**Hand-over note: walking chassis for a box droid replica**

The customer stages touring exhibitions and builds and repairs its own show robots. They want a two-legged walking chassis, about knee high, to carry their box-shaped droid shell. It walks straight, forwards and back; a handler turns it by hand. They need ten a year.

**Shell**
- 2 kg with its sound unit, weight central.
- It stands on four posts, 10 mm thick and 50 mm long, on a 100 x 84 mm rectangle. Each ends in an M4 stud 8 mm long.
- The posts' feet sit 500 mm above the floor with both feet down. Everything on the chassis must stay below the deck on top of the posts.
- The shell's stop button (normally closed), forward-off-back switch and charging inlet come on leads with a four-pole and a two-pole XH plug.

**Use**
- At least 20 mm/s with the shell on.
- Two hours' walking per charge at 12 V, drawing 15 W on average.
- Dry halls, 10 to 30 °C, floors up to 2° out of level.
- Visitors lean on it. Standing with both feet down and the shell on, it must take a 30 N sideways push at 500 mm height without tipping.
- If power goes in mid-step, it stays where it is. Releasing the stop button must not start it.
- With the shell off, a 12 mm finger must not reach a running nip inside the body.

**Handling**
- 7 kg at most without the shell.
- It travels in a case 550 mm wide, 380 mm long and 600 mm high inside.
- On tour, one technician with hand keys must be able to change a leg or the battery without opening the body.

The maker is a small general machine shop. Ten sets a year won't pay for moulds or press tools, and one fitter builds each robot from start to finish.

---

**What one step demands**

1. **Design weight: 8 kg.** I allow 6 kg for the chassis and 2 kg for the shell. One leg carries this at every step.

2. **Crank throw: 22 mm.** Each foot travels on a circle. A turn gives two steps of 44 mm, so 88 mm. Starting from level cranks takes 8 x 9.81 x 0.022 = 1.73 N m; I design for 1.8. At 16 rpm under load the speed is 88 x 16 / 60 = 23 mm/s. A 15 mm throw would reach 20 mm/s only without load, which is too slow. A 33 mm throw would need 2.6 N m, all that the drive below is rated for.

**Keeping the soles flat**

3. **Two cranks per leg, 180 mm apart.** One crank with a fixed guide pin above it is simpler, but the leg would rock by asin(22/180) = 7° and dig in its toes. Two equal cranks in step keep the leg upright.

4. **Weight on the lower pin, guidance on the upper.** The lower pin runs in a flanged bronze bush pressed into the leg. The upper pin carries the same bush as a roller in an upright slot, so spacing errors can't bind the leg.

5. **Both crankshafts are driven.** With the cranks level, a slot can only push the upper pin along its crank and can't turn it. The legs therefore can't be trusted to drive the upper shaft.

**One motor that also holds**

6. **A 12 V worm gearmotor with two shaft ends, 30 rpm and 1.8 N m.** A motor per leg would need sensors to keep the legs half a turn apart. A spur gearmotor would let the body sink when power goes, and would need a brake. The worm locks itself.

7. **Two 04C chains, 16 to 24 teeth.** The cranks get 1.8 x 1.5 x 0.97 = 2.6 N m at 20 rpm unloaded, against 1.8 needed.
   - The bearing centres stand 0.2 mm inside a taut chain. Over 10 K the long centre distance grows by 133 x 0.00011 x 10 = 0.15 mm, which leaves only 0.05 mm for errors in the bores and for the motor's heat. Under 4 K of that uses it up, so these centres must come closer before release.
   - An eccentric shoe takes up wear in the long chain. The short one only guides and has no adjuster.

8. **The motor rides on its own shaft.** Each motor sprocket has a journal in a 688 bearing in the side plate. At the peak of twice rated torque the long chain pulls 3.6 / 0.0163 = 221 N. The near bearing takes 85% of it, 188 N, against 590 N static. The bracket is only a torque arm: a rubber grommet in its fork slides on one pin, so it can't force the shaft out of line.

9. **Closed chain cases.** Four printed halves slide in from front and rear and meet round the hubs. No opening in them lets through anything thicker than 4 mm.

**A narrow body that keeps its bearings in line**

10. **Two 8 mm acetal side plates, tied by four turned pillars with spigots.** A folded 2 mm box could be 0.3 mm out across the 88 mm between bearings, about 12 minutes of arc, which is a lot for deep-groove bearings. Solid aluminium plates would add about 1 kg and use up the mass limit. Sheet faces and angle uprights close the body; their screws go into the plates' edges.

11. **18 mm C45 crankshafts in 6001 bearings, in aluminium housings.** Weight bends the keyed end by 78.5 N x 20.6 mm. Taken as the 9.5 mm round that the keyway leaves, that is 19 MPa, or about 30 MPa with the torque, the leg's side pull and the end screw's hole. The cranks are keyed 6061. Their 42CrMo4 pins are pressed in, and only the fit holds them against an outward pull of about 31 N.

**Standing on one foot**

12. **Stiff legs.** The body's weight hangs 71 mm inside the leg: 78.5 x 0.071 = 5.6 N m of roll. Even a solid acetal plate alone would lean about 2° between ankle and lower pin. Aluminium channels on both edges cut that to 0.2°.

13. **Balance bars that cross the middle.** The standing foot must reach under the body's centre. Solid soles can't do that, because both would need the same floor. Two 12 mm bars per foot can: the feet land 44 mm apart, which leaves 32 mm between neighbouring bars, and in mid-step one pair passes over the other. Their pads end 30 mm past the middle.

14. **Prongs outward.** Without them the base ends 163 mm from the middle, and a push of 78.5 x 0.163 / 0.5 = 26 N tips the robot. With them the pads reach 241 mm, and it takes 38 N.

**Power, switching and leads**

15. **A 12 V, 3 Ah pack low in the body.** 36 Wh / 15 W = 2.4 h. A 7.5 A fuse near the pack guards the lead; a 3 A fuse guards the board.

16. **A control box on the front shelf.** Relays set the direction and the board limits the motor to 2.4 A. A latch stops it after a jam or a stop, and only switching to off clears it. The battery lead is clipped to the left plate. The motor lead loops behind the body and enters the rear window. No wire crosses a moving joint.

**Making ten sets**

- Side and leg plates: milled acetal, with pockets to save mass; edge holes drilled in jigs.
- Crankshafts, pins, pillars, housings, motor sprockets, caps and shoe: turned, then milled or drilled where needed.
- Cranks: turned or milled, with broached keyways.
- Uprights, rails, leg bars, ankles and balance bars: stock sections, sawn and drilled.
- Faces, battery tray and motor bracket: laser-cut, with bends only in the faces and tray.
- Foot plates and prongs: routed plywood, painted; rubber pads are glued under prongs and balance bars.
- Chain cases and control box: printed PETG, with flat floors.
- Bought: gearmotor, crankshaft sprockets, chains, bearings, bushes, battery, switch, connectors and fasteners.

**Building and servicing**

1. Fit housings and bearings to both plates; screw pillars and anchor pin to the right one.
2. Slide in the motor with its sprockets, then both crankshafts. Time the shafts and close the chains.
3. Add the left plate with tray, fuse and clip.
4. Slide in the chain cases; fit the shoe and tension the long chain.
5. Add uprights, faces, top rails, control box and leads.
6. Fit the cranks with their pins, then slide on the finished legs, caps and two M6 screws a side.
7. Strap in the battery and plug it in.

A leg comes off after those two screws. The pack unplugs through the rear window and leaves by the front.

**Check against the brief**

| Target | Verdict |
|---|---|
| Ten a year | Met; no moulds or press tools |
| 2 kg shell on four posts, feet at 500 mm | Met; M4 nuts under the top rails |
| Below the deck at 550 mm | Met; highest point about 539 mm |
| 20 mm/s | Met at 12 V, 23 mm/s; missed on a low pack: at the 8.8 V cut-off and rated load, 88 x (20 x 8.8 / 12 - 4) / 60 = 16 mm/s. The cut-off must rise to about 10.6 V, with the run time worked out again, or the gearing must be faster |
| 2 h, 12 V, 15 W | Met on paper: 2.4 h; 14.8 W at rated load |
| 10 to 30 °C | Open: at 30 °C the long chain keeps only 0.05 mm of slack, without the motor's heat; to be tested warm once its centres are closer |
| Floor 2° out of level | Met statically: 3.4° with the centre of mass 500 mm up; walking to be tested |
| 30 N push, both feet down | Met, 38 N |
| Visitors lean on it after a stop on one foot | Missed: it tips inward at about 5 N |
| Holds in mid-step | Worm locks; to be tested under load |
| Shell leads; no start when stop is released | Sockets fitted; the latch's circuit isn't in the model yet, and is to be drawn and tested |
| 12 mm finger | Met for the chains; not for the lower crankshaft, which turns 10 mm from the battery tray's back and needs a shield there |
| 7 kg | Met by estimate, 6 kg |
| Case 550 x 380 x 600 mm | Met: 486 x about 325 x 539 mm |
| Leg and battery changed with hand keys | Met |

**Trade-offs I accept**

- Play and wear in the chains can put the cranks out of step; half a tooth would tilt a sole by 0.9°.

**One-footed stops and bare cranks**

- Stopped on one foot, the robot tips inward at about 5 N (78.5 x 0.03 / 0.5), so there it misses the need to bear leaning visitors. A switch on a crankshaft must make the board finish the step when the shell's switch goes to off in walking, which costs up to 44 mm of extra travel, but never once the latch has stopped it. I still have to work out where it sits, how its lead reaches the board, whose rear edge has no room for another socket, and how near to level the cranks then stop. The stop button, a jam or a power cut can still leave one foot up, so a test must show that its prongs catch a robot that is leaned on, or they must grow.
- Legs and cranks can pinch until the shell is on. The rocker on the control box therefore springs back to off, which stops the motor at once: the bare chassis walks only while someone holds the rocker. One that stays on would drive into a caught finger with nobody at the switch, until the latch trips.

The model that follows doesn't have the crankshaft switch. That holds up its release, and so do the prong test, the long chain's centres, the speed on a low pack, the lower crankshaft's shield and the latch's circuit.

design.py (build123d, millimetres) builds the pieces and their assembly, and ends with product, the parts list, where each made piece names the folder of its shop programs. Its other words: bodies: what moves as one, the first standing still; joins: how the copies of a body hold; joints: a tree, each at 0 in the pose drawn; holds_by: the pair that keeps a setting, or hand, or load; loops: pins that close a linkage; couples: gears, screws, belts and cables; cables: drawn only; order: each copy with the way it comes from, and how far; show: about six seconds of the product at work; along: threaded on before the wire is fixed; carries: the load of its use; yearly: how many are made in a year; spec: the ratings, loads, sizes and flows of such a product; drives: what moves each axis; tools: tool points with their payload; balances: it walks, flies, swims or balances; tolerances: datums, sizes and fits that matter, by piece. Part 1 of 3:

FILE: design.py
"""Walking chassis of a box droid: one worm gearmotor turns two crankshafts, which carry two stiff legs."""
import math
from collections import namedtuple

from build123d import *

# The robot walks toward -x. Its right side is its left side turned half round, so each piece serves both.

# Holes and screws
M3_CLEAR = 3.4
M4, M4_PITCH, M4_CLEAR, M4_SINK = 4, 0.7, 4.5, 9
M4_LOOSE = 4.8  # in faces and uprights, along which the acetal grows by 0.3 each way in 20 K
M5, M5_PITCH = 5, 0.8
M6, M6_PITCH = 6, 1
TAP_RUNOUT = 3  # a blind hole is drilled this much deeper than its thread
EDGE_THREAD = 14  # tapped depth in the side plates' edges
WASHER_T, SMALL_WASHER_T, WIDE_WASHER_T, END_WASHER_T = 0.8, 0.5, 1, 2
INSERT_D, INSERT_L = 5, 6  # heat-set brass insert M4, drawn at the size of its hole: its knurl is 5.5 across and melts 0.25 a side into the acetal
LEAD_IN = 0.4
ANGLE, ANGLE_T = 15, 2  # one aluminium angle for uprights, bottom rails and ankles

# Tower
TOWER_D, TOWER_W = 140, 100
TOWER_Z, UPRIGHT_L = 125, 372
TOWER_MID, TOWER_TOP = TOWER_Z + UPRIGHT_L / 2, TOWER_Z + UPRIGHT_L
SHEET_T, BEND_R = 2, 2
WINDOW_W, WINDOW_H, WINDOW_R = 68, 222, 2
FACE_SCREW_Z = [side * z for z in (WINDOW_H / 2, UPRIGHT_L / 2 - 23) for side in (-1, 1)]  # the outer rows steady the shelves
SHELF_Z, SHELF_W, SHELF_L, SHELF_LIP, LIP_R = 516, 70, 43, 10, 3
SHELF_HOLES = [(x, y) for x in (80, 100) for y in (-20, 20)]  # from the tower's middle
RAIL_W, RAIL_T = 15, 3
TOP_SCREW_X, BOTTOM_SCREW_X = (-60, 0, 60), (-40, 40)  # the middle one holds the fuse holder
SHELL_X, SHELL_Y = 50, 42  # the shell's mount: four free M4 threads on 100 x 84, in clinch nuts under the top rails
CLINCH_D, CLINCH_H, CLINCH_HOLE, CLINCH_SHANK = 7.9, 2, 5.4, 0.9
NUT_ROOM_W, NUT_ROOM_H, NUT_ROOM_DEEP, NUT_ROOM_R = 10, 8, 6.4, 3.5  # in the side plate, for the nut and a stud 8 long
SIDE_T = 8  # faced to size
CORNER_X = TOWER_D / 2 - SHEET_T
SIDE_W = 2 * (CORNER_X - ANGLE_T)
BOTTOM_RAIL_L = 2 * (CORNER_X - ANGLE) - 1
SIDE_OUT = TOWER_W / 2 - ANGLE_T
SIDE_IN = SIDE_OUT - SIDE_T
SIDE_BOTTOM, SIDE_TOP = ANGLE_T - UPRIGHT_L / 2, UPRIGHT_L / 2
EDGE_SCREW = ANGLE_T + SIDE_T / 2  # from the tower's side to the screws in the plates' edges
EDGE_SCREW_Y = TOWER_W / 2 - EDGE_SCREW
SIDE_POCKETS = [(150, 182, 84), (252, 352, 40), (432, 474, 84)]  # the inner pockets' heights and width
SIDE_POCKET_DEEP, POCKET_R = 4, 8
MOUNT_X = 57  # inserts behind the uprights
TRAY_SCREW_Z, CLIP_Z, PACK_FUSE_Z = (166, 186), (310, 440), 274
# Four pillars tie the side plates together. Their spigots, not friction, keep the bearings in line; the screws in the plates' edges hold only faces and rails.
PILLAR_D, PILLAR_X, PILLAR_Z = 12, 58.5, (137, 461)
SPIGOT_D, SPIGOT_L, SPIGOT_DEEP = 8, 3, 3.5

# Crankshafts
LOWER_Z, UPPER_Z = 217, 397
THROW = 22
BEARING_BORE, BEARING_OD, BEARING_W = 12, 28, 8  # ISO 15 size 6001
HOUSING_D, HOUSING_T, HOUSING_PILOT, HOUSING_BORE = 54, 6, 34, 24.5
HOUSING_SUNK, HOUSING_PCD, PILOT_PLAY, RECESS_D = 4, 44, 0.05, 55  # sunk so that the clip of the chain's connecting link passes flange and screws
BEARING_SPLIT, BEARING_EDGE, BEARING_PRESS = 17.2, 0.3, 0.02
PILOT_L, BEARING_SEAT = SIDE_T - HOUSING_SUNK, BEARING_OD - BEARING_PRESS
SHAFT_D, SHAFT_MIDDLE, SHAFT_END, END_THREAD = 15, 18, 56.7, 13  # the sprocket stops against the thicker middle
SHOULDER_Y = SIDE_OUT - BEARING_W
CRANK_PLAY = 0.02
CRANK_SEAT, WHEEL_SEAT = BEARING_BORE - CRANK_PLAY, SHAFT_D - CRANK_PLAY
CRANK_KEY, CRANK_KEY_L, CRANK_KEY_SUNK, CRANK_KEY_TOP = 4, 8, 2.5, 7.8  # DIN 6885 B
CRANK_KEY_Y = 52.5
WHEEL_KEY, WHEEL_KEY_L, WHEEL_KEY_SUNK, WHEEL_KEY_TOP = 5, 12, 3, 9.8  # DIN 6885 A
WHEEL_KEY_Y = 24.5
CRANK_T, CRANK_BOSS_D, CRANK_BOSS_T = 10, 17, 2  # the boss bears on the inner ring only, and keeps the crank off the side plate
END_RECESS_D, END_RECESS = 17, 3
CRANK_Y = SIDE_OUT + CRANK_BOSS_T
CRANK_FACE = CRANK_Y + CRANK_T
DISC_D, DISC_EDGE = 86, 1
DISC_POCKET_D, DISC_POCKET_AT, DISC_POCKET_DEEP, DISC_POCKET_STEP = 24, 26, 7, 72
ARM_R = 13

# Crank pins: each is pressed into its crank up to the collar, so that roller, leg and cap slide on one after another
PIN_D, PIN_L, PIN_PLAY, PIN_THREAD = 10, 20, 0.03, 14
PIN_SEAT, PIN_PRESS, PIN_SHANK_L = 12, 0.04, CRANK_T - 1
PIN_BAND = [-0.007, 0.004]  # under and over the shank's size: ISO 286 u6 in the reamed H7 seat, since the fit alone keeps the pin against the leg's pull
COLLAR_D, COLLAR_T = 20, 2
PIN_Y = CRANK_FACE + COLLAR_T
PLAY, END_PLAY = 0.1, 0.5  # the second is that of bush, leg and cap on their pin
BUSH_D, BUSH_L, BUSH_FLANGE, BUSH_FLANGE_T = 16, 10, 22, 3  # ISO 2795
BUSH_PRESS = 0.08  # the pin's collar keeps the flange in
BUSH_SEAT = BUSH_D - BUSH_PRESS
UPPER_CAP_D, UPPER_CAP_H, LOWER_CAP_D, LOWER_CAP_H = 32, 16, 27, 13
CAP_RECESS, CAP_ROUND = 14.5, 4
CAP_BORE = 10.2
CAP_SCREW_L, CAP_SCREW_FLANGE, CAP_SCREW_FLANGE_T = 12, 13.6, 1.2  # ISO 7380-2 M6

# Feet
PAD_T, PLY_T = 2, 12
FOOT_L, FOOT_IN, FOOT_OUT, FOOT_R = 196, 30, 92, 2  # widths from the leg's middle plane
FOOT_Z = PAD_T + PLY_T
ANKLE_Z = FOOT_Z + PLY_T
PRONG_W, PRONG_L, PRONG_X, PRONG_OUT = 44, 142, 63, 80
PRONG_Y = FOOT_OUT + PRONG_OUT - PRONG_L / 2
PRONG_SCREW_Y = (46, 76)  # from the leg's middle plane
WOOD_SCREW, WOOD_CLEAR, WOOD_SINK, WOOD_PILOT, WOOD_PILOT_DEEP = 3.5, 3.8, 7.2, 2.4, 9
BAR, BAR_L = 12, 194
BAR_X = (FOOT_L - BAR) / 2
BAR_PAD_W, BAR_PAD_L, PAD_INSET = 10, 60, 2
PRONG_PAD_W, PRONG_PAD_L = PRONG_W - 2 * PAD_INSET, PRONG_L - 2 * PAD_INSET
FLANGE_HOLE, FLANGE_BOLT_X = 8.5, 16
ANKLE_BOLT_X, ANKLE_BOLT_Z = 30, 9

# Legs
LEG_W, LEG_T, LEG_H = 72, 11.8, 467
LEG_IN = PIN_Y + PLAY + BUSH_FLANGE_T
LEG_Y = LEG_IN + LEG_T / 2
CAP_Y = LEG_IN + LEG_T + PLAY
CAP_FLOOR = PIN_L - BUSH_FLANGE_T - LEG_T - END_PLAY
# The slot's ends, from the upper pin. The chains time the cranks to half a tooth, which moves the roller 3 up or down.
SLOT_W, SLOT_BELOW, SLOT_ABOVE = BUSH_D + 0.3, 4, 50
SLOT_L, SLOT_MIDDLE = SLOT_BELOW + SLOT_ABOVE + SLOT_W, UPPER_Z - ANKLE_Z + (SLOT_ABOVE - SLOT_BELOW) / 2
LEG_POCKETS = [(30, 170), (214, 346)]  # above the ankle
LEG_POCKET_W, LEG_POCKET_DEEP = 34, 8
CHANNEL, CHANNEL_T, CHANNEL_L = 15, 1.5, 430
CHANNEL_X = LEG_W / 2 + CHANNEL_T
CHANNEL_SCREW_Z, CHANNEL_THREAD = (80, 245, 410), 12  # above the ankle
FLANGE_Y = CHANNEL / 2 + FLANGE_HOLE

# Chain drive, 04C (ISO 606)
CHAIN_PITCH, ROLLER_D, CHAIN_H, CHAIN_Y = 6.35, 3.3, 6.02, 30
UPPER_LINKS, LOWER_LINKS, CHAIN_SLACK = 40, 62, 0.2  # the sprockets stand so much nearer than a taut chain lets them
PINION_N, PINION_HUB, PINION_HUB_L = 16, 20, 8
WHEEL_N, WHEEL_HUB, WHEEL_HUB_L = 24, 30, 11
TOOTH_T = 2.8
PINION_R, WHEEL_R = (CHAIN_PITCH / 2 / math.sin(math.pi / n) for n in (PINION_N, WHEEL_N))
WHEEL_STOP = CHAIN_Y - TOOTH_T / 2 - WHEEL_HUB_L
SHOE_D, SHOE_L, SHOE_OFFSET, SHOE_ALONG = 22, 22, 6, 75
SHOE_HEAD_D, SHOE_AF = 24, 19  # a spanner turns it through the front window; its screw is driven from outside the right side plate
SHOE_FLANGE_D = SHOE_D + 2 * SHOE_OFFSET + 1  # it shuts the shoe's hole in the guard

# Each chain runs in a closed case against its side plate. The case's halves slide in from front and rear, and meet round the sprockets' hubs
GUARD_Y, GUARD_WALL, GUARD_PINION_R, GUARD_WHEEL_R = 22.6, 2, 22.5, 31.5  # its face toward the tower's middle, and the room round each sprocket
GUARD_SEAM, GUARD_HUB_GAP, GUARD_SHOE_GAP, OIL_HOLE = 0.6, 2, 1, 4
GUARD_LUG, GUARD_HOLE_DEEP, GUARD_H = 10, 9.5, SIDE_IN - GUARD_Y
GUARD_SCREWS = {  # across the side plate and above the floor; their heads lie behind the uprights and the crank discs
    "upper front": [(-PILLAR_X, 325), (-26, 424)], "upper rear": [(26, 370), (26, 424)],
    "lower front": [(PILLAR_X, 243), (PILLAR_X, 364)], "lower rear": [(-PILLAR_X, LOWER_Z), (4, 362)]}

# Worm gearmotor
GEARBOX_L, GEARBOX_W, GEARBOX_H, GEARBOX_END = 58, 40, 33, 18
CAN_D, CAN_L, TAG_L, TAG_AT = 31.5, 52, 8, 10.4
MOTOR_SHAFT, MOTOR_FLAT, MOTOR_OUT, MOTOR_BOSS = 8, 3, 15, 13
MOTOR_HOLES = [(x, y) for x in (-35, 13) for y in (-15, 15)]
MOTOR_Y = GEARBOX_H / 2

# Each motor sprocket stops on the shaft's end and runs by its own journal in the side plate, which takes the chain's pull
STUB_D, STUB_OD, STUB_W, STUB_SPLIT = 8, 16, 5, 10.6  # bearing 688
STUB_PRESS, STUB_RELIEF_D, STUB_RELIEF = 0.06, 13.5, 0.8
STUB_PLAY, STUB_FLOAT = 0.03, 0.5  # the greased journal slides into its bearing by hand; the end play is 1 in all, and the sizes between the bearings add up to 0.6 at worst
STUB_SEAT, STUB_JOURNAL, STUB_L = STUB_OD - STUB_PRESS, STUB_D - STUB_PLAY, STUB_W + STUB_FLOAT
KNOCK_OUT_D, KNOCK_OUT_AT = 2.5, 6.6  # two holes behind the outer ring, to drive a worn bearing out
NECK_D, STUB_SHOULDER_D, STUB_SHOULDER_L = 14, 10.4, 1
PINION_DRILL, PINION_DRILL_PAST, SET_SCREW_ANGLES = 6, 1, (0, 90)  # the first set screw bears on the flat
PINION_FACE, PINION_FLOOR, PINION_SHOULDER = TOOTH_T / 2 + PINION_HUB_L, CHAIN_Y - MOTOR_Y - MOTOR_OUT, CHAIN_Y - SIDE_IN + STUB_FLOAT

# The gearbox rides on its shaft. Its bracket is only a torque arm: a fork at the far end holds a rubber bush, which slides on one pin
ANCHOR_Z, ANCHOR_NOSE_D, ANCHOR_NOSE_L, ANCHOR_FLOAT, ANCHOR_LEAD_IN = 378, 8, 11, 1.5, 1
GROMMET_GROOVE, GROMMET_D, GROMMET_FLANGE_T = 12, 16, 2
FORK_TINE, FORK_FLOAT = 9, 2.5
BRACKET_T, BRACKET_R, BRACKET_BORE = 3, 4, MOTOR_BOSS + 1
BRACKET_NOSE, BRACKET_FLARE_X, BRACKET_Z = 23, (12, 36), (282, ANCHOR_Z + GROMMET_GROOVE / 2 + FORK_TINE)
CAN_WINDOW_X, CAN_WINDOW_L, CAN_WINDOW_H = 31, 56, 24  # it gives the motor's can room
LEAD_CLIP_X, LEAD_CLIP_Z = 48, 292
BRACKET_Y = MOTOR_Y + BRACKET_T
ANCHOR_L = SIDE_IN - BRACKET_Y - GROMMET_FLANGE_T - ANCHOR_FLOAT

# Battery
PACK_X, PACK_Y, PACK_Z = -43, -8, TOWER_MID - WINDOW_H / 2 + SHEET_T
PACK_D, PACK_W, PACK_BODY_H, PACK_R = 44, 46, 62, 12
STEM_D, STEM_W, STEM_Y, STEM_Z, PACK_H = 34, 30, -8, 76, 108
PACK_PLUG_Z = 94
TRAY_LIP_W, TRAY_BACK_H, TRAY_FLANGE_W, TRAY_FLANGE_H, TRAY_CLEAR = 36, 64, 30, 44, 3
STRAP_Z, STRAP_W, STRAP_T = 38, 16, 1.5
STRAP_SLOT_W, STRAP_SLOT_H, STRAP_SLOT_R, STRAP_BRIDGE = 5, 18, 1, 28  # two slots in the tray's back keep the opened strap

# Control box
BOX_D, BOX_W, BOX_H, BOX_R, BOX_WALL = 52, 86, 18, 5, 2
BOX_X = -83
LID_SCREWS = [(x, y) for x in (-20.5, 20.5) for y in (-37.5, 37.5)]
POST_D, POST_H, LID_PILOT, LID_PILOT_DEEP, LID_CLEAR = 7, 2.6, 1.9, 10, 2.6  # the board lies low, to leave the relays room under the lid
LID_LIP, LID_PLAY, NOTCH_W, NOTCH_Y = 1.2, 0.3, 56, -4.5
BOARD_D, BOARD_FROM, BOARD_TO, BOARD_T, BOARD_R, BOARD_HOLE = 46, -33, 25, 1.6, 2, 3.2
BOARD_HOLES = [(-x - BOX_X, y) for x, y in SHELF_HOLES]
BOARD_Z = SHELF_Z + BOX_WALL + POST_H
LID_Z = SHELF_Z + BOX_H
SWITCH_AT, SWITCH_L, SWITCH_W, SWITCH_RIM, SWITCH_TILT = (3, 32), 15, 10.5, 1.5, 11
SWITCH_CUT_L, SWITCH_CUT_W, SWITCH_PLAY = 13.5, 8.5, 0.2  # cut-out of a 15 x 10.5 snap-in rocker
SWITCH_DEPTH, SWITCH_TABS, SWITCH_TAB_L = 10.5, (-5, 0, 5), 6  # forward, common and back
TRIMMER_AT, TRIMMER_HOLE = (-17.2, -4), 4

# Connectors, fuse holder, clips and wire
Connector = namedtuple("Connector", "poles w h nose_w nose_h nose_l pitch pole hole")
XT30 = Connector(2, 10.2, 5.2, 8, 3.6, 6, 5, 1.8, 1.9)
XH_PITCH = 2.5
XH2, XH3, XH4 = (Connector(n, 2.4 + n * XH_PITCH, 6.1, 0.6 + n * XH_PITCH, 4.1, 5, XH_PITCH, 0.8, 1) for n in (2, 3, 4))  # JST XH
PLUG_L, RUN_PLUG_L, NOSE_GRIP = 12, 2.8, 0.04
SUPPLY_AT, SUPPLY_BODY, SUPPLY_TAIL = (24, -9), 9, 13  # mating face on the board
OUTPUT_AT, OUTPUT_BODY, OUTPUT_TAIL = (23, 6), 4, 8
RUN_AT, RUN_BODY, RUN_TAIL = (-7.25, 19.2), 7, 9.2  # the switch's socket
STOP_AT, CHARGE_AT = (26, -25.5), (26, 19)  # for the shell's stop button and switch, and for the charger
FUSE_L, FUSE_W, FUSE_H, FUSE_FROM, FUSE_EAR_T = 24, 12, 28, 18, 2
FUSE_LEADS = 12  # from one lead to the other
CLIP_D, CLIP_W, CLIP_T, CLIP_REACH, CLIP_END = 4, 10, 1.2, 10, 15  # it squeezes two cores
CLIP_GRIP, CLIP_AXIS = 2 * CLIP_T + 0.2, CLIP_D / 2 + CLIP_T
WIRE_D, SWITCH_WIRE_D = 2.2, 1.5

UP = (Align.CENTER, Align.CENTER, Align.MIN)
DOWN = (Align.CENTER, Align.CENTER, Align.MAX)
CORNER = (Align.MIN, Align.MIN)


def chain_lean(span):
    return math.asin((PINION_R - WHEEL_R) / span)


def chain_run(links, span):
    """How many links lie in each straight run."""
    lean = chain_lean(span)
    return (links - PINION_N * (0.5 + lean / math.pi) - WHEEL_N * (0.5 - lean / math.pi)) / 2


def chain_span(links):
    """The distance between the sprockets for a chain of so many links."""
    span = links * CHAIN_PITCH / 2
    for _ in range(20):
        span = chain_run(links, span) * CHAIN_PITCH / math.cos(chain_lean(span))
    return span - CHAIN_SLACK


# The motor's bearings are bored where both chains fit. The short chain only guides the legs, and needs no setting.
UPPER_SPAN, LOWER_SPAN = chain_span(UPPER_LINKS), chain_span(LOWER_LINKS)
MOTOR_DROP = ((UPPER_Z - LOWER_Z) ** 2 + UPPER_SPAN ** 2 - LOWER_SPAN ** 2) / (2 * (UPPER_Z - LOWER_Z))
MOTOR_X, MOTOR_Z = -math.sqrt(UPPER_SPAN ** 2 - MOTOR_DROP ** 2), UPPER_Z - MOTOR_DROP
UPPER_WAY, LOWER_WAY = (math.degrees(math.atan2(z - MOTOR_Z, -MOTOR_X)) for z in (UPPER_Z, LOWER_Z))


def chain_timing(links, span, way):
    """With the cranks level: how far the chain has run, in links, and the angle of a roller on the motor's sprocket."""
    leaves = way + 90 - math.degrees(chain_lean(span))
    run = (chain_run(links, span) + leaves * WHEEL_N / 360) % 1
    return run, (leaves - run * 360 / PINION_N) % (360 / PINION_N)


# The crankshafts' sprockets have a gap over the keyway. The motor's are cut at PINION_PHASE to their first set screw, which puts both crankshafts in step.
UPPER_RUN, UPPER_ROLLER = chain_timing(UPPER_LINKS, UPPER_SPAN, UPPER_WAY)
LOWER_RUN, LOWER_ROLLER = chain_timing(LOWER_LINKS, LOWER_SPAN, LOWER_WAY)
MOTOR_ANGLE, PINION_PHASE = 180 + (LOWER_ROLLER + UPPER_ROLLER) / 2, (LOWER_ROLLER - UPPER_ROLLER) / 2

# The eccentric shoe lies on the outside of the long chain's front run. It is drawn at its lowest: half a turn presses the chain in by 12, and takes up 2.2 of its length.
SHOE_WAY = LOWER_WAY + math.degrees(chain_lean(LOWER_SPAN))
SHOE_X, SHOE_Z, _ = Vector(MOTOR_X, MOTOR_Z) + Vector(SHOE_ALONG, SHOE_OFFSET - PINION_R - CHAIN_H / 2 - SHOE_D / 2).rotate(Axis.Z, SHOE_WAY)

# One side plate serves both sides, so it has the holes of both.
MOUNT_HOLES = [(x, z - TOWER_MID) for x, heights in ((-MOUNT_X, TRAY_SCREW_Z), (MOUNT_X, (PACK_FUSE_Z, *CLIP_Z))) for z in heights]
DRIVER_HOLE = (-MOUNT_X, CLIP_Z[1] - TOWER_MID)  # a driver reaches the upper clip's screw through the other plate
GUARD_HOLES = {half: [(x, z - TOWER_MID) for x, z in screws] for half, screws in GUARD_SCREWS.items()}
STUB_HOLES = [(side * MOTOR_X, MOTOR_Z - TOWER_MID) for side in (-1, 1)]
KNOCK_OUT_HOLES = [(x, y + side * KNOCK_OUT_AT) for x, y in STUB_HOLES for side in (-1, 1)]
SHOE_HOLE = (-SHOE_X, SHOE_Z - TOWER_MID)
PILLAR_HOLES = [(side * PILLAR_X, z - TOWER_MID) for z in PILLAR_Z for side in (-1, 1)]
SPIGOT_HOLES = PILLAR_HOLES + [(-PILLAR_X, ANCHOR_Z - TOWER_MID)]
NUT_ROOMS = [(side * SHELL_X, SIDE_TOP) for side in (-1, 1)]
SHAFT_HOLES = [(0, z - TOWER_MID) for z in (LOWER_Z, UPPER_Z)]
HOUSING_HOLES = [(0, y + side * HOUSING_PCD / 2) for _, y in SHAFT_HOLES for side in (-1, 1)]
SUNK_HOLES = HOUSING_HOLES + SPIGOT_HOLES + [hole for holes in GUARD_HOLES.values() for hole in holes]
FACE_THREADS = [(side * SIDE_W / 2, y) for side in (-1, 1) for y in FACE_SCREW_Z]
FACE_HOLES = [(side * EDGE_SCREW_Y, y) for side in (-1, 1) for y in FACE_SCREW_Z]
RAIL_THREADS = [(x, y) for row, y in ((TOP_SCREW_X, SIDE_TOP), (BOTTOM_SCREW_X, SIDE_BOTTOM)) for x in row]
CLINCH_HOLES = [(side * SHELL_X, TOWER_W / 2 - SHELL_Y) for side in (-1, 1)]
FLANGE_BOLTS_X = (-BAR_X, -FLANGE_BOLT_X, FLANGE_BOLT_X, BAR_X)
DISC_POCKETS = [Vector(DISC_POCKET_AT, 0).rotate(Axis.Z, k * DISC_POCKET_STEP) for k in (1, 2, 3, 4)]


def blind_thread(d, pitch, deep):
    Hole(d / 2, deep)
    Hole((d - pitch) / 2, deep + TAP_RUNOUT)


def rims(part, d):
    return part.edges().filter_by(GeomType.CIRCLE).filter_by(lambda e: abs(e.radius - d / 2) < 0.001).sort_by(Axis.Z)


def angle_section():
    with BuildSketch() as section:
        Rectangle(ANGLE, ANGLE_T, align=CORNER)
        Rectangle(ANGLE_T, ANGLE, align=CORNER)
    return section.sketch


def bent_section(*corners):
    """The section of bent sheet whose middle runs through these corners."""
    with BuildSketch() as section:
        with BuildLine():
            FilletPolyline(*corners, radius=BEND_R + SHEET_T / 2)
        trace(line_width=SHEET_T)
    return section.sketch


# Tower

def make_side_plate():
    with BuildPart() as plate:
        with BuildSketch():
            with Locations((0, (SIDE_BOTTOM + SIDE_TOP) / 2)):
                Rectangle(SIDE_W, SIDE_TOP - SIDE_BOTTOM)
        extrude(amount=SIDE_T)
        with BuildSketch():
            for low, high, width in SIDE_POCKETS:
                with Locations((0, (low + high) / 2 - TOWER_MID)):
                    RectangleRounded(width, high - low, POCKET_R)
        extrude(amount=SIDE_POCKET_DEEP, mode=Mode.SUBTRACT)
        with BuildSketch():
            with Locations(*NUT_ROOMS):
                RectangleRounded(NUT_ROOM_W, 2 * NUT_ROOM_H, NUT_ROOM_R)
        extrude(amount=NUT_ROOM_DEEP, mode=Mode.SUBTRACT)
        with Locations(*SHAFT_HOLES):
            Hole(HOUSING_PILOT / 2)
            Hole(RECESS_D / 2, HOUSING_SUNK)
        with Locations(*STUB_HOLES):
            Hole(STUB_SEAT / 2, STUB_W)
            Hole(STUB_RELIEF_D / 2, STUB_W + STUB_RELIEF)
        with Locations(*KNOCK_OUT_HOLES):
            Hole(KNOCK_OUT_D / 2)
        with Locations(*SPIGOT_HOLES):
            Hole(SPIGOT_D / 2, SPIGOT_DEEP)
        chamfer([edge for d in (HOUSING_PILOT, STUB_SEAT, SPIGOT_D) for edge in rims(plate, d).group_by(Axis.Z)[0]], LEAD_IN)
        with Locations(*[(x, y, SIDE_T) for x, y in SUNK_HOLES]):
            CounterSinkHole(M4_CLEAR / 2, M4_SINK / 2, counter_sink_angle=90)
        with Locations(SHOE_HOLE):
            Hole(M4_CLEAR / 2)
        with Locations(*MOUNT_HOLES, DRIVER_HOLE):
            Hole(INSERT_D / 2)
        with Locations(*[Location((x, y, SIDE_T / 2), (0, 90, 0)) for x, y in FACE_THREADS]):
            blind_thread(M4, M4_PITCH, EDGE_THREAD)
        with Locations(*[Location((x, y, SIDE_T / 2), (90, 0, 0)) for x, y in RAIL_THREADS]):
            blind_thread(M4, M4_PITCH, EDGE_THREAD)
    return plate.part


def make_pillar():
    with BuildPart() as pillar:
        Cylinder(PILLAR_D / 2, 2 * SIDE_IN)
        Cylinder((SPIGOT_D - PILOT_PLAY) / 2, 2 * (SIDE_IN + SPIGOT_L))
        chamfer([rims(pillar, SPIGOT_D - PILOT_PLAY)[k] for k in (0, -1)], LEAD_IN)
        with Locations((0, 0, -SIDE_IN - SPIGOT_L), (0, 0, SIDE_IN + SPIGOT_L)):
            blind_thread(M4, M4_PITCH, EDGE_THREAD)
    return pillar.part


def make_corner_upright():
    with BuildPart() as upright:
        extrude(angle_section(), amount=UPRIGHT_L / 2, both=True)
        with Locations(*[Location((0, EDGE_SCREW, z), (0, 90, 0)) for z in FACE_SCREW_Z]):
            Hole(M4_LOOSE / 2)
    return upright.part


def make_tower_face():
    shelf, middle = SHELF_Z - TOWER_MID - SHEET_T / 2, SHEET_T / 2
    with BuildPart() as face:
        with BuildSketch():
            with Locations((0, RAIL_T / 2)):
                Rectangle(TOWER_W, UPRIGHT_L + RAIL_T)
            RectangleRounded(WINDOW_W, WINDOW_H, WINDOW_R, mode=Mode.SUBTRACT)
            with Locations(*FACE_HOLES):
                Circle(M4_LOOSE / 2, mode=Mode.SUBTRACT)
        extrude(amount=SHEET_T)
        tongue = bent_section((SIDE_TOP, middle), (shelf, middle), (shelf, SHELF_L + middle), (shelf + middle + SHELF_LIP, SHELF_L + middle))
        extrude(Plane.YZ * tongue, amount=SHELF_W / 2, both=True)
        fillet(face.edges().filter_by(Axis.Z).group_by(Axis.Y)[-1], LIP_R)
        with Locations(*[Location((y, shelf, x - CORNER_X), (90, 0, 0)) for x, y in SHELF_HOLES]):
            Hole(M3_CLEAR / 2, SHEET_T)
    return face.part


def make_top_rail():
    with BuildPart() as rail:
        Box(2 * CORNER_X, RAIL_W, RAIL_T, align=(Align.CENTER, Align.MIN, Align.MIN))
        with Locations(*[(x, EDGE_SCREW) for x in TOP_SCREW_X]):
            Hole(M4_CLEAR / 2)
        with Locations(*CLINCH_HOLES):
            Hole(CLINCH_HOLE / 2)
    return rail.part


def make_bottom_rail():
    with BuildPart() as rail:
        extrude(Plane.YZ * angle_section(), amount=BOTTOM_RAIL_L / 2, both=True)
        with Locations(*[(x, EDGE_SCREW) for x in BOTTOM_SCREW_X]):
            Hole(M4_CLEAR / 2)
    return rail.part


def make_bearing_housing():
    with BuildPart() as housing:
        Cylinder(HOUSING_D / 2, HOUSING_T, align=DOWN)
        Cylinder((HOUSING_PILOT - PILOT_PLAY) / 2, PILOT_L, align=UP)
        Hole(HOUSING_BORE / 2)
        with Locations((0, 0, PILOT_L)):
            Hole(BEARING_SEAT / 2, BEARING_W)
        chamfer(housing.edges().filter_by(GeomType.CIRCLE).group_by(Axis.Z)[-1] + rims(housing, HOUSING_D), LEAD_IN)
        with PolarLocations(HOUSING_PCD / 2, 2, start_angle=90):
            Hole(M4 / 2)
    return housing.part


# Drive

def make_crankshaft():
    with BuildPart() as shaft:
        Cylinder(SHAFT_MIDDLE / 2, 2 * WHEEL_STOP)
        Cylinder(WHEEL_SEAT / 2, 2 * SHOULDER_Y)
        Cylinder(BEARING_BORE / 2, 2 * SIDE_OUT)
        Cylinder(CRANK_SEAT / 2, 2 * SHAFT_END)
        chamfer([rims(shaft, d)[k] for d in (CRANK_SEAT, WHEEL_SEAT, SHAFT_MIDDLE) for k in (0, -1)], LEAD_IN)
        with Locations((0, 0, -SHAFT_END), (0, 0, SHAFT_END)):
            blind_thread(M5, M5_PITCH, END_THREAD)
        with BuildSketch(Plane.YZ.offset(SHAFT_D / 2 - WHEEL_KEY_SUNK)):
            with Locations((0, WHEEL_KEY_Y)):
                SlotOverall(WHEEL_KEY_L, WHEEL_KEY, rotation=90)
        extrude(amount=WHEEL_KEY_SUNK, mode=Mode.SUBTRACT)
        for side in (-1, 1):  # the keyways at the two ends lie opposite, and run out at the ends
            with BuildSketch(Plane.YZ.offset(side * (BEARING_BORE / 2 - CRANK_KEY_SUNK))):
                with Locations((0, side * (CRANK_KEY_Y + CRANK_KEY_L / 2))):
                    SlotCenterToCenter(2 * CRANK_KEY_L, CRANK_KEY, rotation=90)
            extrude(amount=side * CRANK_KEY_SUNK, mode=Mode.SUBTRACT)
    return shaft.part


def crank_hub():
    """Boss, keyed bore, recess for the end screw and the pin's seat, alike on disc and arm."""
    Cylinder(CRANK_BOSS_D / 2, CRANK_BOSS_T, align=DOWN)
    Hole(BEARING_BORE / 2)
    with Locations((0, 0, CRANK_T)):
        Hole(END_RECESS_D / 2, END_RECESS)
    Box(CRANK_KEY_TOP, CRANK_KEY, 2 * CRANK_T, align=(Align.MIN, Align.CENTER, Align.CENTER), mode=Mode.SUBTRACT)
    with Locations((THROW, 0)):
        Hole(PIN_SEAT / 2)


def make_crank_disc():
    with BuildPart() as disc:
        Cylinder(DISC_D / 2, CRANK_T, align=UP)
        chamfer(rims(disc, DISC_D), DISC_EDGE)
        with Locations(*DISC_POCKETS):
            Hole(DISC_POCKET_D / 2, DISC_POCKET_DEEP)
        crank_hub()
        chamfer([rims(disc, BEARING_BORE)[0], rims(disc, PIN_SEAT)[-1]], LEAD_IN)
    return disc.part


def make_crank_arm():
    with BuildPart() as arm:
        with BuildSketch():
            SlotCenterPoint((THROW / 2, 0), (THROW, 0), 2 * ARM_R)
        extrude(amount=CRANK_T)
        crank_hub()
        chamfer([rims(arm, BEARING_BORE)[0], rims(arm, PIN_SEAT)[-1]], LEAD_IN)
    return arm.part


def make_crank_pin():
    with BuildPart() as pin:
        Cylinder((PIN_SEAT + PIN_PRESS) / 2, COLLAR_T + PIN_SHANK_L, align=DOWN)
        Cylinder(COLLAR_D / 2, COLLAR_T, align=DOWN)
        Cylinder((PIN_D - PIN_PLAY) / 2, PIN_L, align=UP)
        chamfer([rims(pin, PIN_SEAT + PIN_PRESS)[0], *rims(pin, COLLAR_D), rims(pin, PIN_D - PIN_PLAY)[-1]], LEAD_IN)
        with Locations((0, 0, PIN_L)):
            blind_thread(M6, M6_PITCH, PIN_THREAD)
    return pin.part


def cap(d, height):
    with BuildPart() as knob:
        Cylinder(d / 2, height, align=UP)
        fillet(rims(knob, d)[-1], CAP_ROUND)
        chamfer(rims(knob, d)[0], LEAD_IN)
        with Locations((0, 0, height)):
            CounterBoreHole(CAP_BORE / 2, CAP_RECESS / 2, height - CAP_FLOOR)
        chamfer([rims(knob, bore)[-1] for bore in (CAP_RECESS, CAP_BORE)], LEAD_IN)
    return knob.part


def make_upper_cap():
    return cap(UPPER_CAP_D, UPPER_CAP_H)


def make_lower_cap():
    return cap(LOWER_CAP_D, LOWER_CAP_H)


Teeth = namedtuple("Teeth", "pitch_r tip_r root_r seat edge tip")


def teeth_of(count):
    """Sizes to ISO 606. A gap toward +x is a round seat, and a straight flank on each side from edge to tip."""
    pitch_r, tip_r = CHAIN_PITCH / 2 / math.sin(math.pi / count), CHAIN_PITCH * (0.3 + 0.5 / math.tan(math.pi / count))
    seat, spread = 0.52 * ROLLER_D, math.radians(65 - 45 / count)
    edge = Vector(pitch_r - seat * math.cos(spread), seat * math.sin(spread))
    return Teeth(pitch_r, tip_r, tip_r - CHAIN_PITCH / 2, seat, edge, edge + Vector(math.sin(spread), math.cos(spread)) * ROLLER_D * 1.1)


def sprocket_blank(count, hub, hub_length, phase=0, set_screws=(0,)):
    """Teeth centred on z = 0, the hub above them, and its set screws' holes, the first toward +x."""
    pitch_r, tip_r, root, seat, edge, tip = teeth_of(count)
    half = TOOTH_T / 2
    with BuildPart() as sprocket:
        with BuildSketch(Plane.XZ):
            Polygon((0, -half), (root, -half), (tip_r, -half / 2), (tip_r, half / 2), (root, half), (hub / 2, half), (hub / 2, half + hub_length), (0, half + hub_length), align=None)
        revolve(axis=Axis.Z)
        with BuildSketch(mode=Mode.PRIVATE) as gap:
            Polygon((edge.X, -edge.Y), (tip.X, -tip.Y), tip, edge, align=None)
            with Locations((pitch_r, 0)):
                Circle(seat)
        with BuildSketch():
            with PolarLocations(0, count, start_angle=phase):
                add(gap.sketch)
        extrude(amount=half, both=True, mode=Mode.SUBTRACT)
        with Locations(*[Rot(0, 0, angle) * Location((hub / 2, 0, half + hub_length / 2), (0, 90, 0)) for angle in set_screws]):
            Hole(M4 / 2, hub / 2 - 1)
    return sprocket.part


def make_motor_sprocket():
    with BuildPart() as sprocket:
        add(sprocket_blank(PINION_N, PINION_HUB, PINION_HUB_L, PINION_PHASE, SET_SCREW_ANGLES))
        for d, length in ((NECK_D, -PINION_SHOULDER - STUB_SHOULDER_L), (STUB_SHOULDER_D, -PINION_SHOULDER), (STUB_JOURNAL, STUB_L - PINION_SHOULDER)):
            Cylinder(d / 2, length, align=DOWN)
        with Locations((0, 0, PINION_FACE)):
            Hole(MOTOR_SHAFT / 2, PINION_FACE - PINION_FLOOR)
            Hole(PINION_DRILL / 2, PINION_FACE - PINION_FLOOR + PINION_DRILL_PAST)
        chamfer([rims(sprocket, STUB_JOURNAL)[0], rims(sprocket, NECK_D)[0], rims(sprocket, MOTOR_SHAFT)[-1], rims(sprocket, PINION_HUB)[-1]], LEAD_IN)
    return sprocket.part


def bracket_edge(side, z):
    """The corners of the bracket's lower or upper edge, from its nose back."""
    knee, flare = (x - MOTOR_X for x in BRACKET_FLARE_X)
    return [(-BRACKET_NOSE, side * BRACKET_NOSE), (knee, side * BRACKET_NOSE), (flare, z - MOTOR_Z), (SIDE_W / 2 - MOTOR_X, z - MOTOR_Z)]


def fork_edge(side):
    """The corners of the fork's lower or upper tine, from its tip inward."""
    return [(x - MOTOR_X, ANCHOR_Z - MOTOR_Z + side * GROMMET_GROOVE / 2) for x in (SIDE_W / 2, PILLAR_X - GROMMET_GROOVE / 2 - FORK_FLOAT)]


BRACKET_CORNERS = bracket_edge(-1, BRACKET_Z[0]) + fork_edge(-1) + fork_edge(1)[::-1] + bracket_edge(1, BRACKET_Z[1])[::-1]
BRACKET_HOLES = [(-x, y) for x, y in MOTOR_HOLES] + [(LEAD_CLIP_X - MOTOR_X, LEAD_CLIP_Z - MOTOR_Z)]


def make_motor_bracket():
    with BuildPart() as bracket:
        with BuildSketch() as outline:
            Polygon(*BRACKET_CORNERS, align=None)
            fillet(outline.vertices(), BRACKET_R)
            Circle(BRACKET_BORE / 2, mode=Mode.SUBTRACT)
            with Locations(*BRACKET_HOLES):
                Circle(M4_CLEAR / 2, mode=Mode.SUBTRACT)
            with Locations((CAN_WINDOW_X - MOTOR_X, 0)):
                RectangleRounded(CAN_WINDOW_L, CAN_WINDOW_H, BRACKET_R, mode=Mode.SUBTRACT)
        extrude(amount=BRACKET_T)
    return bracket.part


def make_anchor_pin():
    with BuildPart() as pin:
        Cylinder((SPIGOT_D - PILOT_PLAY) / 2, SPIGOT_L, align=DOWN)
        Cylinder(PILLAR_D / 2, ANCHOR_L, align=UP)
        Cylinder(ANCHOR_NOSE_D / 2, ANCHOR_L + ANCHOR_NOSE_L, align=UP)
        chamfer([rims(pin, SPIGOT_D - PILOT_PLAY)[0], rims(pin, PILLAR_D)[-1]], LEAD_IN)
        chamfer(rims(pin, ANCHOR_NOSE_D)[-1], ANCHOR_LEAD_IN)
        with Locations((0, 0, -SPIGOT_L)):
            blind_thread(M4, M4_PITCH, EDGE_THREAD)
    return pin.part


SHOE_BODY_L = GUARD_H - GUARD_WALL


def make_chain_shoe():
    with BuildPart() as shoe:
        with Locations((0, 0, GUARD_H)):
            Cylinder(SHOE_HEAD_D / 2, SHOE_L - GUARD_H, align=UP)
            chamfer(rims(shoe, SHOE_HEAD_D)[-1], LEAD_IN)
            Box(SHOE_FLANGE_D, SHOE_AF, SHOE_L, align=UP, mode=Mode.INTERSECT)
            Cylinder(SHOE_FLANGE_D / 2, GUARD_WALL, align=DOWN)
        with Locations((-SHOE_OFFSET, 0)):
            Cylinder(SHOE_D / 2, SHOE_BODY_L, align=UP)
        chamfer(rims(shoe, SHOE_D)[0], LEAD_IN)
        with Locations((0, 0, SHOE_L)):  # the insert lies at the far end, so that the screw draws it in
            CounterBoreHole(M4_CLEAR / 2, INSERT_D / 2, INSERT_L + 1)
    return shoe.part


def chain_room(pinion, wheel, more=0):
    """The outline round both sprockets and the chain's runs, so much larger."""
    small, large, way = GUARD_PINION_R + more, GUARD_WHEEL_R + more, (wheel - pinion).normalized()
    left, right = (way.rotate(Axis.Z, side * math.degrees(math.acos((small - large) / (wheel - pinion).length))) for side in (1, -1))
    with BuildSketch() as room:
        with BuildLine():
            Line(pinion + left * small, wheel + left * large)
            ThreePointArc(wheel + left * large, wheel + way * large, wheel + right * large)
            Line(wheel + right * large, pinion + right * small)
            ThreePointArc(pinion + right * small, pinion - way * small, pinion + left * small)
        make_face()
    return room.sketch


def guard_half(pinion, wheel, side, screws, shoe=None):
    """Half a chain case, in the side plate's x and y: the half toward +x (side 1) or -x. Its floor lies on z = 0, and its wall and lugs reach the plate."""
    pinion, wheel = Vector(pinion), Vector(wheel)
    hubs = sorted([(pinion, PINION_HUB / 2 + GUARD_HUB_GAP), (wheel, WHEEL_HUB / 2 + GUARD_HUB_GAP)], key=lambda hub: hub[0].Y)
    (low, low_r), (high, high_r) = hubs
    seam = [(x + side * GUARD_SEAM / 2, y) for x, y in ((low.X, SIDE_BOTTOM), (low.X, low.Y + low_r + GUARD_WALL), (high.X, high.Y - high_r - GUARD_WALL), (high.X, SIDE_TOP))]
    shoe_r, centres = SHOE_FLANGE_D / 2 + GUARD_SHOE_GAP, [pinion, wheel] + ([Vector(shoe)] if shoe else [])
    with BuildPart() as guard:
        with BuildSketch():
            add(chain_room(pinion, wheel, GUARD_WALL))
            for screw in map(Vector, screws):  # each lug grows from the nearest round of the wall
                SlotCenterPoint((screw + min(centres, key=lambda centre: (centre - screw).length)) / 2, screw, GUARD_LUG)
            if shoe:
                with Locations(shoe):
                    Circle(shoe_r + GUARD_WALL)
            Polygon(*[*seam, (side * TOWER_D, SIDE_TOP), (side * TOWER_D, SIDE_BOTTOM)][::-side], align=None, mode=Mode.INTERSECT)
        extrude(amount=GUARD_H)
        extrude(Plane.XY.offset(GUARD_WALL) * chain_room(pinion, wheel), amount=GUARD_H, dir=(0, 0, 1), mode=Mode.SUBTRACT)
        for centre, r in hubs + ([(shoe, shoe_r)] if shoe else [(wheel + Vector(side * WHEEL_R, 0), OIL_HOLE / 2)]):
            with Locations(centre):
                Hole(r)
        with Locations(*[(x, y, GUARD_H) for x, y in screws]):
            Hole(INSERT_D / 2, GUARD_HOLE_DEEP)
    return guard.part


def make_upper_front_guard():
    return guard_half(STUB_HOLES[1], SHAFT_HOLES[1], -1, GUARD_HOLES["upper front"])


def make_upper_rear_guard():
    return guard_half(STUB_HOLES[1], SHAFT_HOLES[1], 1, GUARD_HOLES["upper rear"])


def make_lower_front_guard():
    return guard_half(STUB_HOLES[0], SHAFT_HOLES[0], 1, GUARD_HOLES["lower front"], SHOE_HOLE)


def make_lower_rear_guard():
    return guard_half(STUB_HOLES[0], SHAFT_HOLES[0], -1, GUARD_HOLES["lower rear"])


# Legs and feet

def make_leg_plate():
    with BuildPart() as plate:
        with BuildSketch():
            Rectangle(LEG_W, LEG_H - LEG_W / 2, align=(Align.CENTER, Align.MIN))
            with Locations((0, LEG_H - LEG_W / 2)):
                Circle(LEG_W / 2)
            with Locations((0, SLOT_MIDDLE)):
                SlotOverall(SLOT_L, SLOT_W, rotation=90, mode=Mode.SUBTRACT)
        extrude(amount=LEG_T)
        chamfer(plate.faces().sort_by(Axis.Z)[0].inner_wires()[0].edges(), LEAD_IN)
        with BuildSketch():
            for low, high in LEG_POCKETS:
                with Locations((0, (low + high) / 2)):
                    RectangleRounded(LEG_POCKET_W, high - low, POCKET_R)
        extrude(amount=LEG_POCKET_DEEP, mode=Mode.SUBTRACT)
        with Locations((0, LOWER_Z - ANKLE_Z)):
            Hole(BUSH_SEAT / 2)
        chamfer(rims(plate, BUSH_SEAT)[0], LEAD_IN)
        with Locations((-ANKLE_BOLT_X, ANKLE_BOLT_Z), (ANKLE_BOLT_X, ANKLE_BOLT_Z)):
            Hole(M4_CLEAR / 2)
        with Locations(*[Location((side * LEG_W / 2, y, LEG_T / 2), (0, 90, 0)) for side in (-1, 1) for y in CHANNEL_SCREW_Z]):
            blind_thread(M4, M4_PITCH, CHANNEL_THREAD)
    return plate.part


def make_leg_bar():
    with BuildPart() as bar:
        with BuildSketch():
            Rectangle(CHANNEL, CHANNEL, align=(Align.CENTER, Align.MIN))
            with Locations((0, CHANNEL_T)):
                Rectangle(CHANNEL - 2 * CHANNEL_T, CHANNEL, align=(Align.CENTER, Align.MIN), mode=Mode.SUBTRACT)
        extrude(amount=CHANNEL_L)
        with Locations(*[Location((0, 0, z), (90, 0, 0)) for z in CHANNEL_SCREW_Z]):
            Hole(M4_CLEAR / 2)
        with Locations(Location((0, CHANNEL_X - ANKLE_BOLT_X, ANKLE_BOLT_Z), (0, 90, 0))):
            Hole(M4_CLEAR / 2)
    return bar.part


def make_ankle_angle():
    with BuildPart() as angle:
        extrude(Plane.YZ * angle_section(), amount=FOOT_L / 2, both=True)
        with Locations(*[(x, FLANGE_HOLE) for x in FLANGE_BOLTS_X]):
            Hole(M4_CLEAR / 2)
        with Locations(*[Location((side * ANKLE_BOLT_X, 0, ANKLE_BOLT_Z), (90, 0, 0)) for side in (-1, 1)]):
            Hole(M4_CLEAR / 2)
    return angle.part


FOOT_HOLES = [(x, side * FLANGE_Y) for x in FLANGE_BOLTS_X for side in (-1, 1)]
FOOT_PILOTS = [(side * PRONG_X, -y) for side in (-1, 1) for y in PRONG_SCREW_Y]
PRONG_HOLES = [(0, PRONG_Y - y) for y in PRONG_SCREW_Y]


def make_foot_plate():
    with BuildPart() as plate:
        with BuildSketch():
            with Locations((0, (FOOT_IN - FOOT_OUT) / 2)):
                RectangleRounded(FOOT_L, FOOT_IN + FOOT_OUT, FOOT_R)
        extrude(amount=PLY_T)
        with Locations(*FOOT_HOLES):
            Hole(M4_CLEAR / 2)
        with Locations(*FOOT_PILOTS):
            Hole(WOOD_PILOT / 2, WOOD_PILOT_DEEP)
    return plate.part


def make_prong():
    with BuildPart() as prong:
        with BuildSketch():
            RectangleRounded(PRONG_W, PRONG_L, FOOT_R)
        extrude(amount=PLY_T)
        with Locations(*[Location((x, y, 0), (180, 0, 0)) for x, y in PRONG_HOLES]):
            CounterSinkHole(WOOD_CLEAR / 2, WOOD_SINK / 2, counter_sink_angle=90)
    return prong.part


def make_balance_bar():
    with BuildPart() as bar:
        with Locations((0, -FOOT_OUT, 0)):
            Box(BAR, BAR_L, BAR, align=(Align.CENTER, Align.MIN, Align.MIN))
        with Locations((0, -FLANGE_Y), (0, FLANGE_Y)):
            Hole(M4 / 2)
    return bar.part


def pad(width, length):
    with BuildPart() as rubber:
        with BuildSketch():
            RectangleRounded(width, length, FOOT_R)
        extrude(amount=PAD_T)
    return rubber.part


def make_prong_pad():
    return pad(PRONG_PAD_W, PRONG_PAD_L)


def make_bar_pad():
    return pad(BAR_PAD_W, BAR_PAD_L)


# Supply and control

TRAY_SIDE = -SIDE_IN - PACK_Y  # the face that lies on the side plate
TRAY_FLOOR = (-PACK_D / 2, TRAY_SIDE + SHEET_T + BEND_R + TRAY_CLEAR, PACK_D / 2 - BEND_R - TRAY_CLEAR, PACK_W / 2)
TRAY_SILL = -TOWER_D / 2 - PACK_X  # the end of the lip that rests on the window's sill
TRAY_HOLES = [(-MOUNT_X - PACK_X, z - PACK_Z + SHEET_T) for z in TRAY_SCREW_Z]
STRAP_SLOTS = [(side * (STRAP_BRIDGE + STRAP_SLOT_W) / 2, SHEET_T + STRAP_Z + STRAP_W / 2) for side in (-1, 1)]

def make_battery_tray():
    x0, y0, x1, y1 = TRAY_FLOOR
    middle = SHEET_T / 2
    with BuildPart() as tray:
        with BuildSketch():
            with Locations((x0, y0)):
                Rectangle(x1 - x0, y1 - y0, align=CORNER)
            with Locations((TRAY_SILL / 2, 0)):
                RectangleRounded(-TRAY_SILL, TRAY_LIP_W, LIP_R)
        extrude(amount=SHEET_T)
        back = bent_section((x1, middle), (PACK_D / 2 + middle, middle), (PACK_D / 2 + middle, TRAY_BACK_H))
        extrude(Plane.XZ * back, amount=PACK_W / 2, both=True)
        fillet(tray.edges().filter_by(Axis.X).group_by(Axis.Z)[-1], LIP_R)
        with BuildSketch(Plane.YZ.offset(PACK_D / 2)):
            with Locations(*STRAP_SLOTS):
                RectangleRounded(STRAP_SLOT_W, STRAP_SLOT_H, STRAP_SLOT_R)
        extrude(amount=SHEET_T, mode=Mode.SUBTRACT)
        flange = bent_section((y0, middle), (TRAY_SIDE + middle, middle), (TRAY_SIDE + middle, -TRAY_FLANGE_H))
        extrude(Plane.YZ.offset(x0) * flange, amount=TRAY_FLANGE_W, dir=(1, 0, 0))
        with Locations(*[Location((x, TRAY_SIDE, z), (90, 0, 0)) for x, z in TRAY_HOLES]):
            Hole(M4_CLEAR / 2, SHEET_T)
    return tray.part


def make_control_box():
    with BuildPart() as box:
        with BuildSketch():
            RectangleRounded(BOX_D, BOX_W, BOX_R)
        extrude(amount=BOX_H)
        with BuildSketch(Plane.XY.offset(BOX_WALL)):
            RectangleRounded(BOX_D - 2 * BOX_WALL, BOX_W - 2 * BOX_WALL, BOX_R - BOX_WALL)
            with Locations(*LID_SCREWS):
                RectangleRounded(POST_D + 1, POST_D + 1, POST_D / 2, mode=Mode.SUBTRACT)
        extrude(amount=BOX_H, mode=Mode.SUBTRACT)
        with Locations(*[(x, y, BOX_WALL) for x, y in BOARD_HOLES]):
            Cylinder(POST_D / 2, POST_H, align=UP)
            Hole(M3_CLEAR / 2)
        with Locations(*[(x, y, BOX_H) for x, y in LID_SCREWS]):
            Hole(LID_PILOT / 2, LID_PILOT_DEEP)
        with Locations((BOX_D / 2, NOTCH_Y, BOX_WALL + POST_H)):  # for the four sockets, and for air
            Box(3 * BOX_WALL, NOTCH_W, BOX_H, align=UP, mode=Mode.SUBTRACT)
    return box.part


def make_box_lid():
    with BuildPart() as lid:
        with BuildSketch():
            RectangleRounded(BOX_D, BOX_W, BOX_R)
        extrude(amount=BOX_WALL)
        chamfer(lid.edges().group_by(Axis.Z)[-1], 2 * LEAD_IN)
        inset = 2 * (BOX_WALL + LID_PLAY) + LID_LIP
        with GridLocations(BOX_D - inset, 0, 2, 1):  # lips that locate it in the box
            Box(LID_LIP, BOX_W - 4 * POST_D, LID_LIP, align=DOWN)
        with GridLocations(0, BOX_W - inset, 1, 2):
            Box(BOX_D - 4 * POST_D, LID_LIP, LID_LIP, align=DOWN)
        with Locations(*LID_SCREWS):
            Hole(LID_CLEAR / 2)
        with Locations(SWITCH_AT):
            Box(SWITCH_CUT_W + SWITCH_PLAY, SWITCH_CUT_L + SWITCH_PLAY, 3 * BOX_WALL, mode=Mode.SUBTRACT)
        with Locations(TRIMMER_AT):
            Hole(TRIMMER_HOLE / 2)
    return lid.part


def make_controller_board():
    with BuildPart() as board:
        with BuildSketch():
            with Locations((0, (BOARD_FROM + BOARD_TO) / 2)):
                RectangleRounded(BOARD_D, BOARD_TO - BOARD_FROM, BOARD_R)
        extrude(amount=BOARD_T)
        with Locations(*BOARD_HOLES):
            Hole(BOARD_HOLE / 2)
        for (x, y), tail in ((SUPPLY_AT, SUPPLY_TAIL), (OUTPUT_AT, OUTPUT_TAIL)):
            with Locations((x - tail, y)), GridLocations(0, XT30.pitch, 1, 2):
                Hole(XT30.hole / 2)
        with Locations((RUN_AT[0], RUN_AT[1] - RUN_TAIL)), GridLocations(XH_PITCH, 0, XH3.poles, 1):
            Hole(XH3.hole / 2)
        for (x, y), kind in ((STOP_AT, XH4), (CHARGE_AT, XH2)):
            with Locations((x - RUN_TAIL, y)), GridLocations(0, XH_PITCH, 1, kind.poles):
                Hole(kind.hole / 2)
    return board.part


# Bought units

def make_gearbox():
    middle = GEARBOX_END - GEARBOX_L / 2
    with BuildPart() as gearbox:
        with BuildSketch():
            with Locations((middle, 0)):
                RectangleRounded(GEARBOX_L, GEARBOX_W, 3)
        extrude(amount=-GEARBOX_H)
        with BuildSketch(Plane.XY.offset(-2)):  # the joint under the cover plate
            with Locations((middle, 0)):
                RectangleRounded(GEARBOX_L, GEARBOX_W, 3)
                RectangleRounded(GEARBOX_L - 0.8, GEARBOX_W - 0.8, 2.6, mode=Mode.SUBTRACT)
        extrude(amount=-0.4, mode=Mode.SUBTRACT)
        Cylinder(MOTOR_BOSS / 2, 1, align=UP)
        Hole(MOTOR_SHAFT / 2 + 0.05)
        with Locations(*MOTOR_HOLES):
            Hole(M4 / 2, 6)
    return gearbox.part


CAN_END = GEARBOX_END - GEARBOX_L - CAN_L


def make_motor_can():
    with BuildPart() as can:
        with Locations(Location((CAN_END, 0, -GEARBOX_H / 2), (0, 90, 0))):
            Cylinder(CAN_D / 2, CAN_L, align=UP)
            fillet(can.faces().sort_by(Axis.X)[0].edges(), 1.5)
            Cylinder(CAN_D / 5, 2.4, align=DOWN)
    return can.part


def make_motor_tags():
    with BuildPart() as tags:
        with Locations(*[(CAN_END - TAG_L / 2, side * TAG_AT, -GEARBOX_H / 2) for side in (-1, 1)]):
            Box(TAG_L, 0.5, 2.8)
            Cylinder(0.6, 3, rotation=(90, 0, 0), mode=Mode.SUBTRACT)
    return tags.part


def make_motor_shaft():
    with BuildPart() as shaft:
        with Locations((0, 0, -GEARBOX_H / 2)):
            Cylinder(MOTOR_SHAFT / 2, GEARBOX_H + 2 * MOTOR_OUT)
        chamfer(rims(shaft, MOTOR_SHAFT), LEAD_IN)
        with Locations((MOTOR_FLAT + MOTOR_SHAFT / 2, 0, MOTOR_OUT), (MOTOR_FLAT + MOTOR_SHAFT / 2, 0, -GEARBOX_H - MOTOR_OUT)):
            Box(MOTOR_SHAFT, MOTOR_SHAFT, 24, mode=Mode.SUBTRACT)
    return shaft.part


def make_shaft_sprocket():
    with BuildPart() as sprocket:
        add(sprocket_blank(WHEEL_N, WHEEL_HUB, WHEEL_HUB_L))
        Hole(SHAFT_D / 2)
        chamfer(rims(sprocket, SHAFT_D), LEAD_IN)
        Box(WHEEL_KEY_TOP, WHEEL_KEY, 3 * WHEEL_HUB_L, align=(Align.MIN, Align.CENTER, Align.CENTER), mode=Mode.SUBTRACT)
    return sprocket.part


def chain_places(links, span, run):
    """The middle of each link, with the motor's sprocket at the origin and the crankshaft's on +x."""
    lean = chain_lean(span)
    straight, wrap = chain_run(links, span), WHEEL_N * (0.5 - lean / math.pi)
    step, lean, pins = span * math.cos(lean) / straight, math.degrees(lean), []
    for s in (k + run for k in range(links)):
        if s < straight:
            pins.append(Vector(s * step, PINION_R).rotate(Axis.Z, -lean))
        elif s < straight + wrap:
            pins.append(Vector(span, 0) + Vector(0, WHEEL_R).rotate(Axis.Z, -lean - (s - straight) * 360 / WHEEL_N))
        elif s < 2 * straight + wrap:
            pins.append(Vector(span, 0) + Vector((straight + wrap - s) * step, -WHEEL_R).rotate(Axis.Z, lean))
        else:
            pins.append(Vector(0, -PINION_R).rotate(Axis.Z, lean - (s - 2 * straight - wrap) * 360 / PINION_N))
    return [Location((p + q) / 2, (0, 0, math.degrees(math.atan2(q.Y - p.Y, q.X - p.X)))) for p, q in zip(pins, pins[1:] + pins[:1])]


def chain(links, span, run):
    places = chain_places(links, span, run)
    with BuildPart() as loop:
        for first, z in ((0, 1.55), (1, 2.4)):
            with BuildSketch(Plane.XY.offset(z)):
                with Locations(*places[first::2]):
                    SlotCenterToCenter(CHAIN_PITCH, CHAIN_H - 0.2 * first)
            extrude(amount=0.85)
        mirror(about=Plane.XY)
        with Locations(*[place * Pos(CHAIN_PITCH / 2, 0) for place in places]):
            Cylinder(ROLLER_D / 2, 3.1)
            Cylinder(1.15, 7.9)
    return loop.part


def make_upper_chain():
    return chain(UPPER_LINKS, UPPER_SPAN, UPPER_RUN)


def make_lower_chain():
    return chain(LOWER_LINKS, LOWER_SPAN, LOWER_RUN)


def ring(bore, d, height, align=UP):
    with BuildPart() as part:
        Cylinder(d / 2, height, align=align)
        Hole(bore / 2)
    return part.part


def outer_race(split, d, width):
    with BuildPart() as race:
        add(ring(split + 2 * PLAY, d, width))
        chamfer(rims(race, d), BEARING_EDGE)
    return race.part


def inner_race(bore, split, width):
    with BuildPart() as race:
        add(ring(bore, split, width))
        chamfer(rims(race, bore), BEARING_EDGE)
    return race.part


def make_bearing_outer_ring():
    return outer_race(BEARING_SPLIT, BEARING_OD, BEARING_W)


def make_bearing_inner_ring():
    return inner_race(BEARING_BORE, BEARING_SPLIT, BEARING_W)


def make_motor_bearing_outer_ring():
    return outer_race(STUB_SPLIT, STUB_OD, STUB_W)


def make_motor_bearing_inner_ring():
    return inner_race(STUB_D, STUB_SPLIT, STUB_W)


def make_bush():
    with BuildPart() as bush:
        Cylinder(BUSH_FLANGE / 2, BUSH_FLANGE_T, align=UP)
        Cylinder(BUSH_D / 2, BUSH_L - BUSH_FLANGE_T, align=DOWN)
        Hole(PIN_D / 2)
        chamfer(bush.edges().group_by(Axis.Z)[0] + bush.edges().group_by(Axis.Z)[-1], LEAD_IN)
    return bush.part


def key_socket(across, top, deep):
    with BuildSketch(Plane.XY.offset(top)) as hexagon:
        RegularPolygon(across / 2, 6, major_radius=False)
    extrude(hexagon.sketch, amount=-deep, mode=Mode.SUBTRACT)


def make_crank_key():
    with BuildPart() as key:
        Box(CRANK_KEY_L, CRANK_KEY, CRANK_KEY, align=UP)
        chamfer(key.edges().filter_by(Axis.X), 0.2)
    return key.part


def make_sprocket_key():
    with BuildPart() as key:
        with BuildSketch():
            SlotOverall(WHEEL_KEY_L, WHEEL_KEY)
        extrude(amount=WHEEL_KEY)
        chamfer(key.edges().group_by(Axis.Z)[0] + key.edges().group_by(Axis.Z)[-1], 0.3)
    return key.part
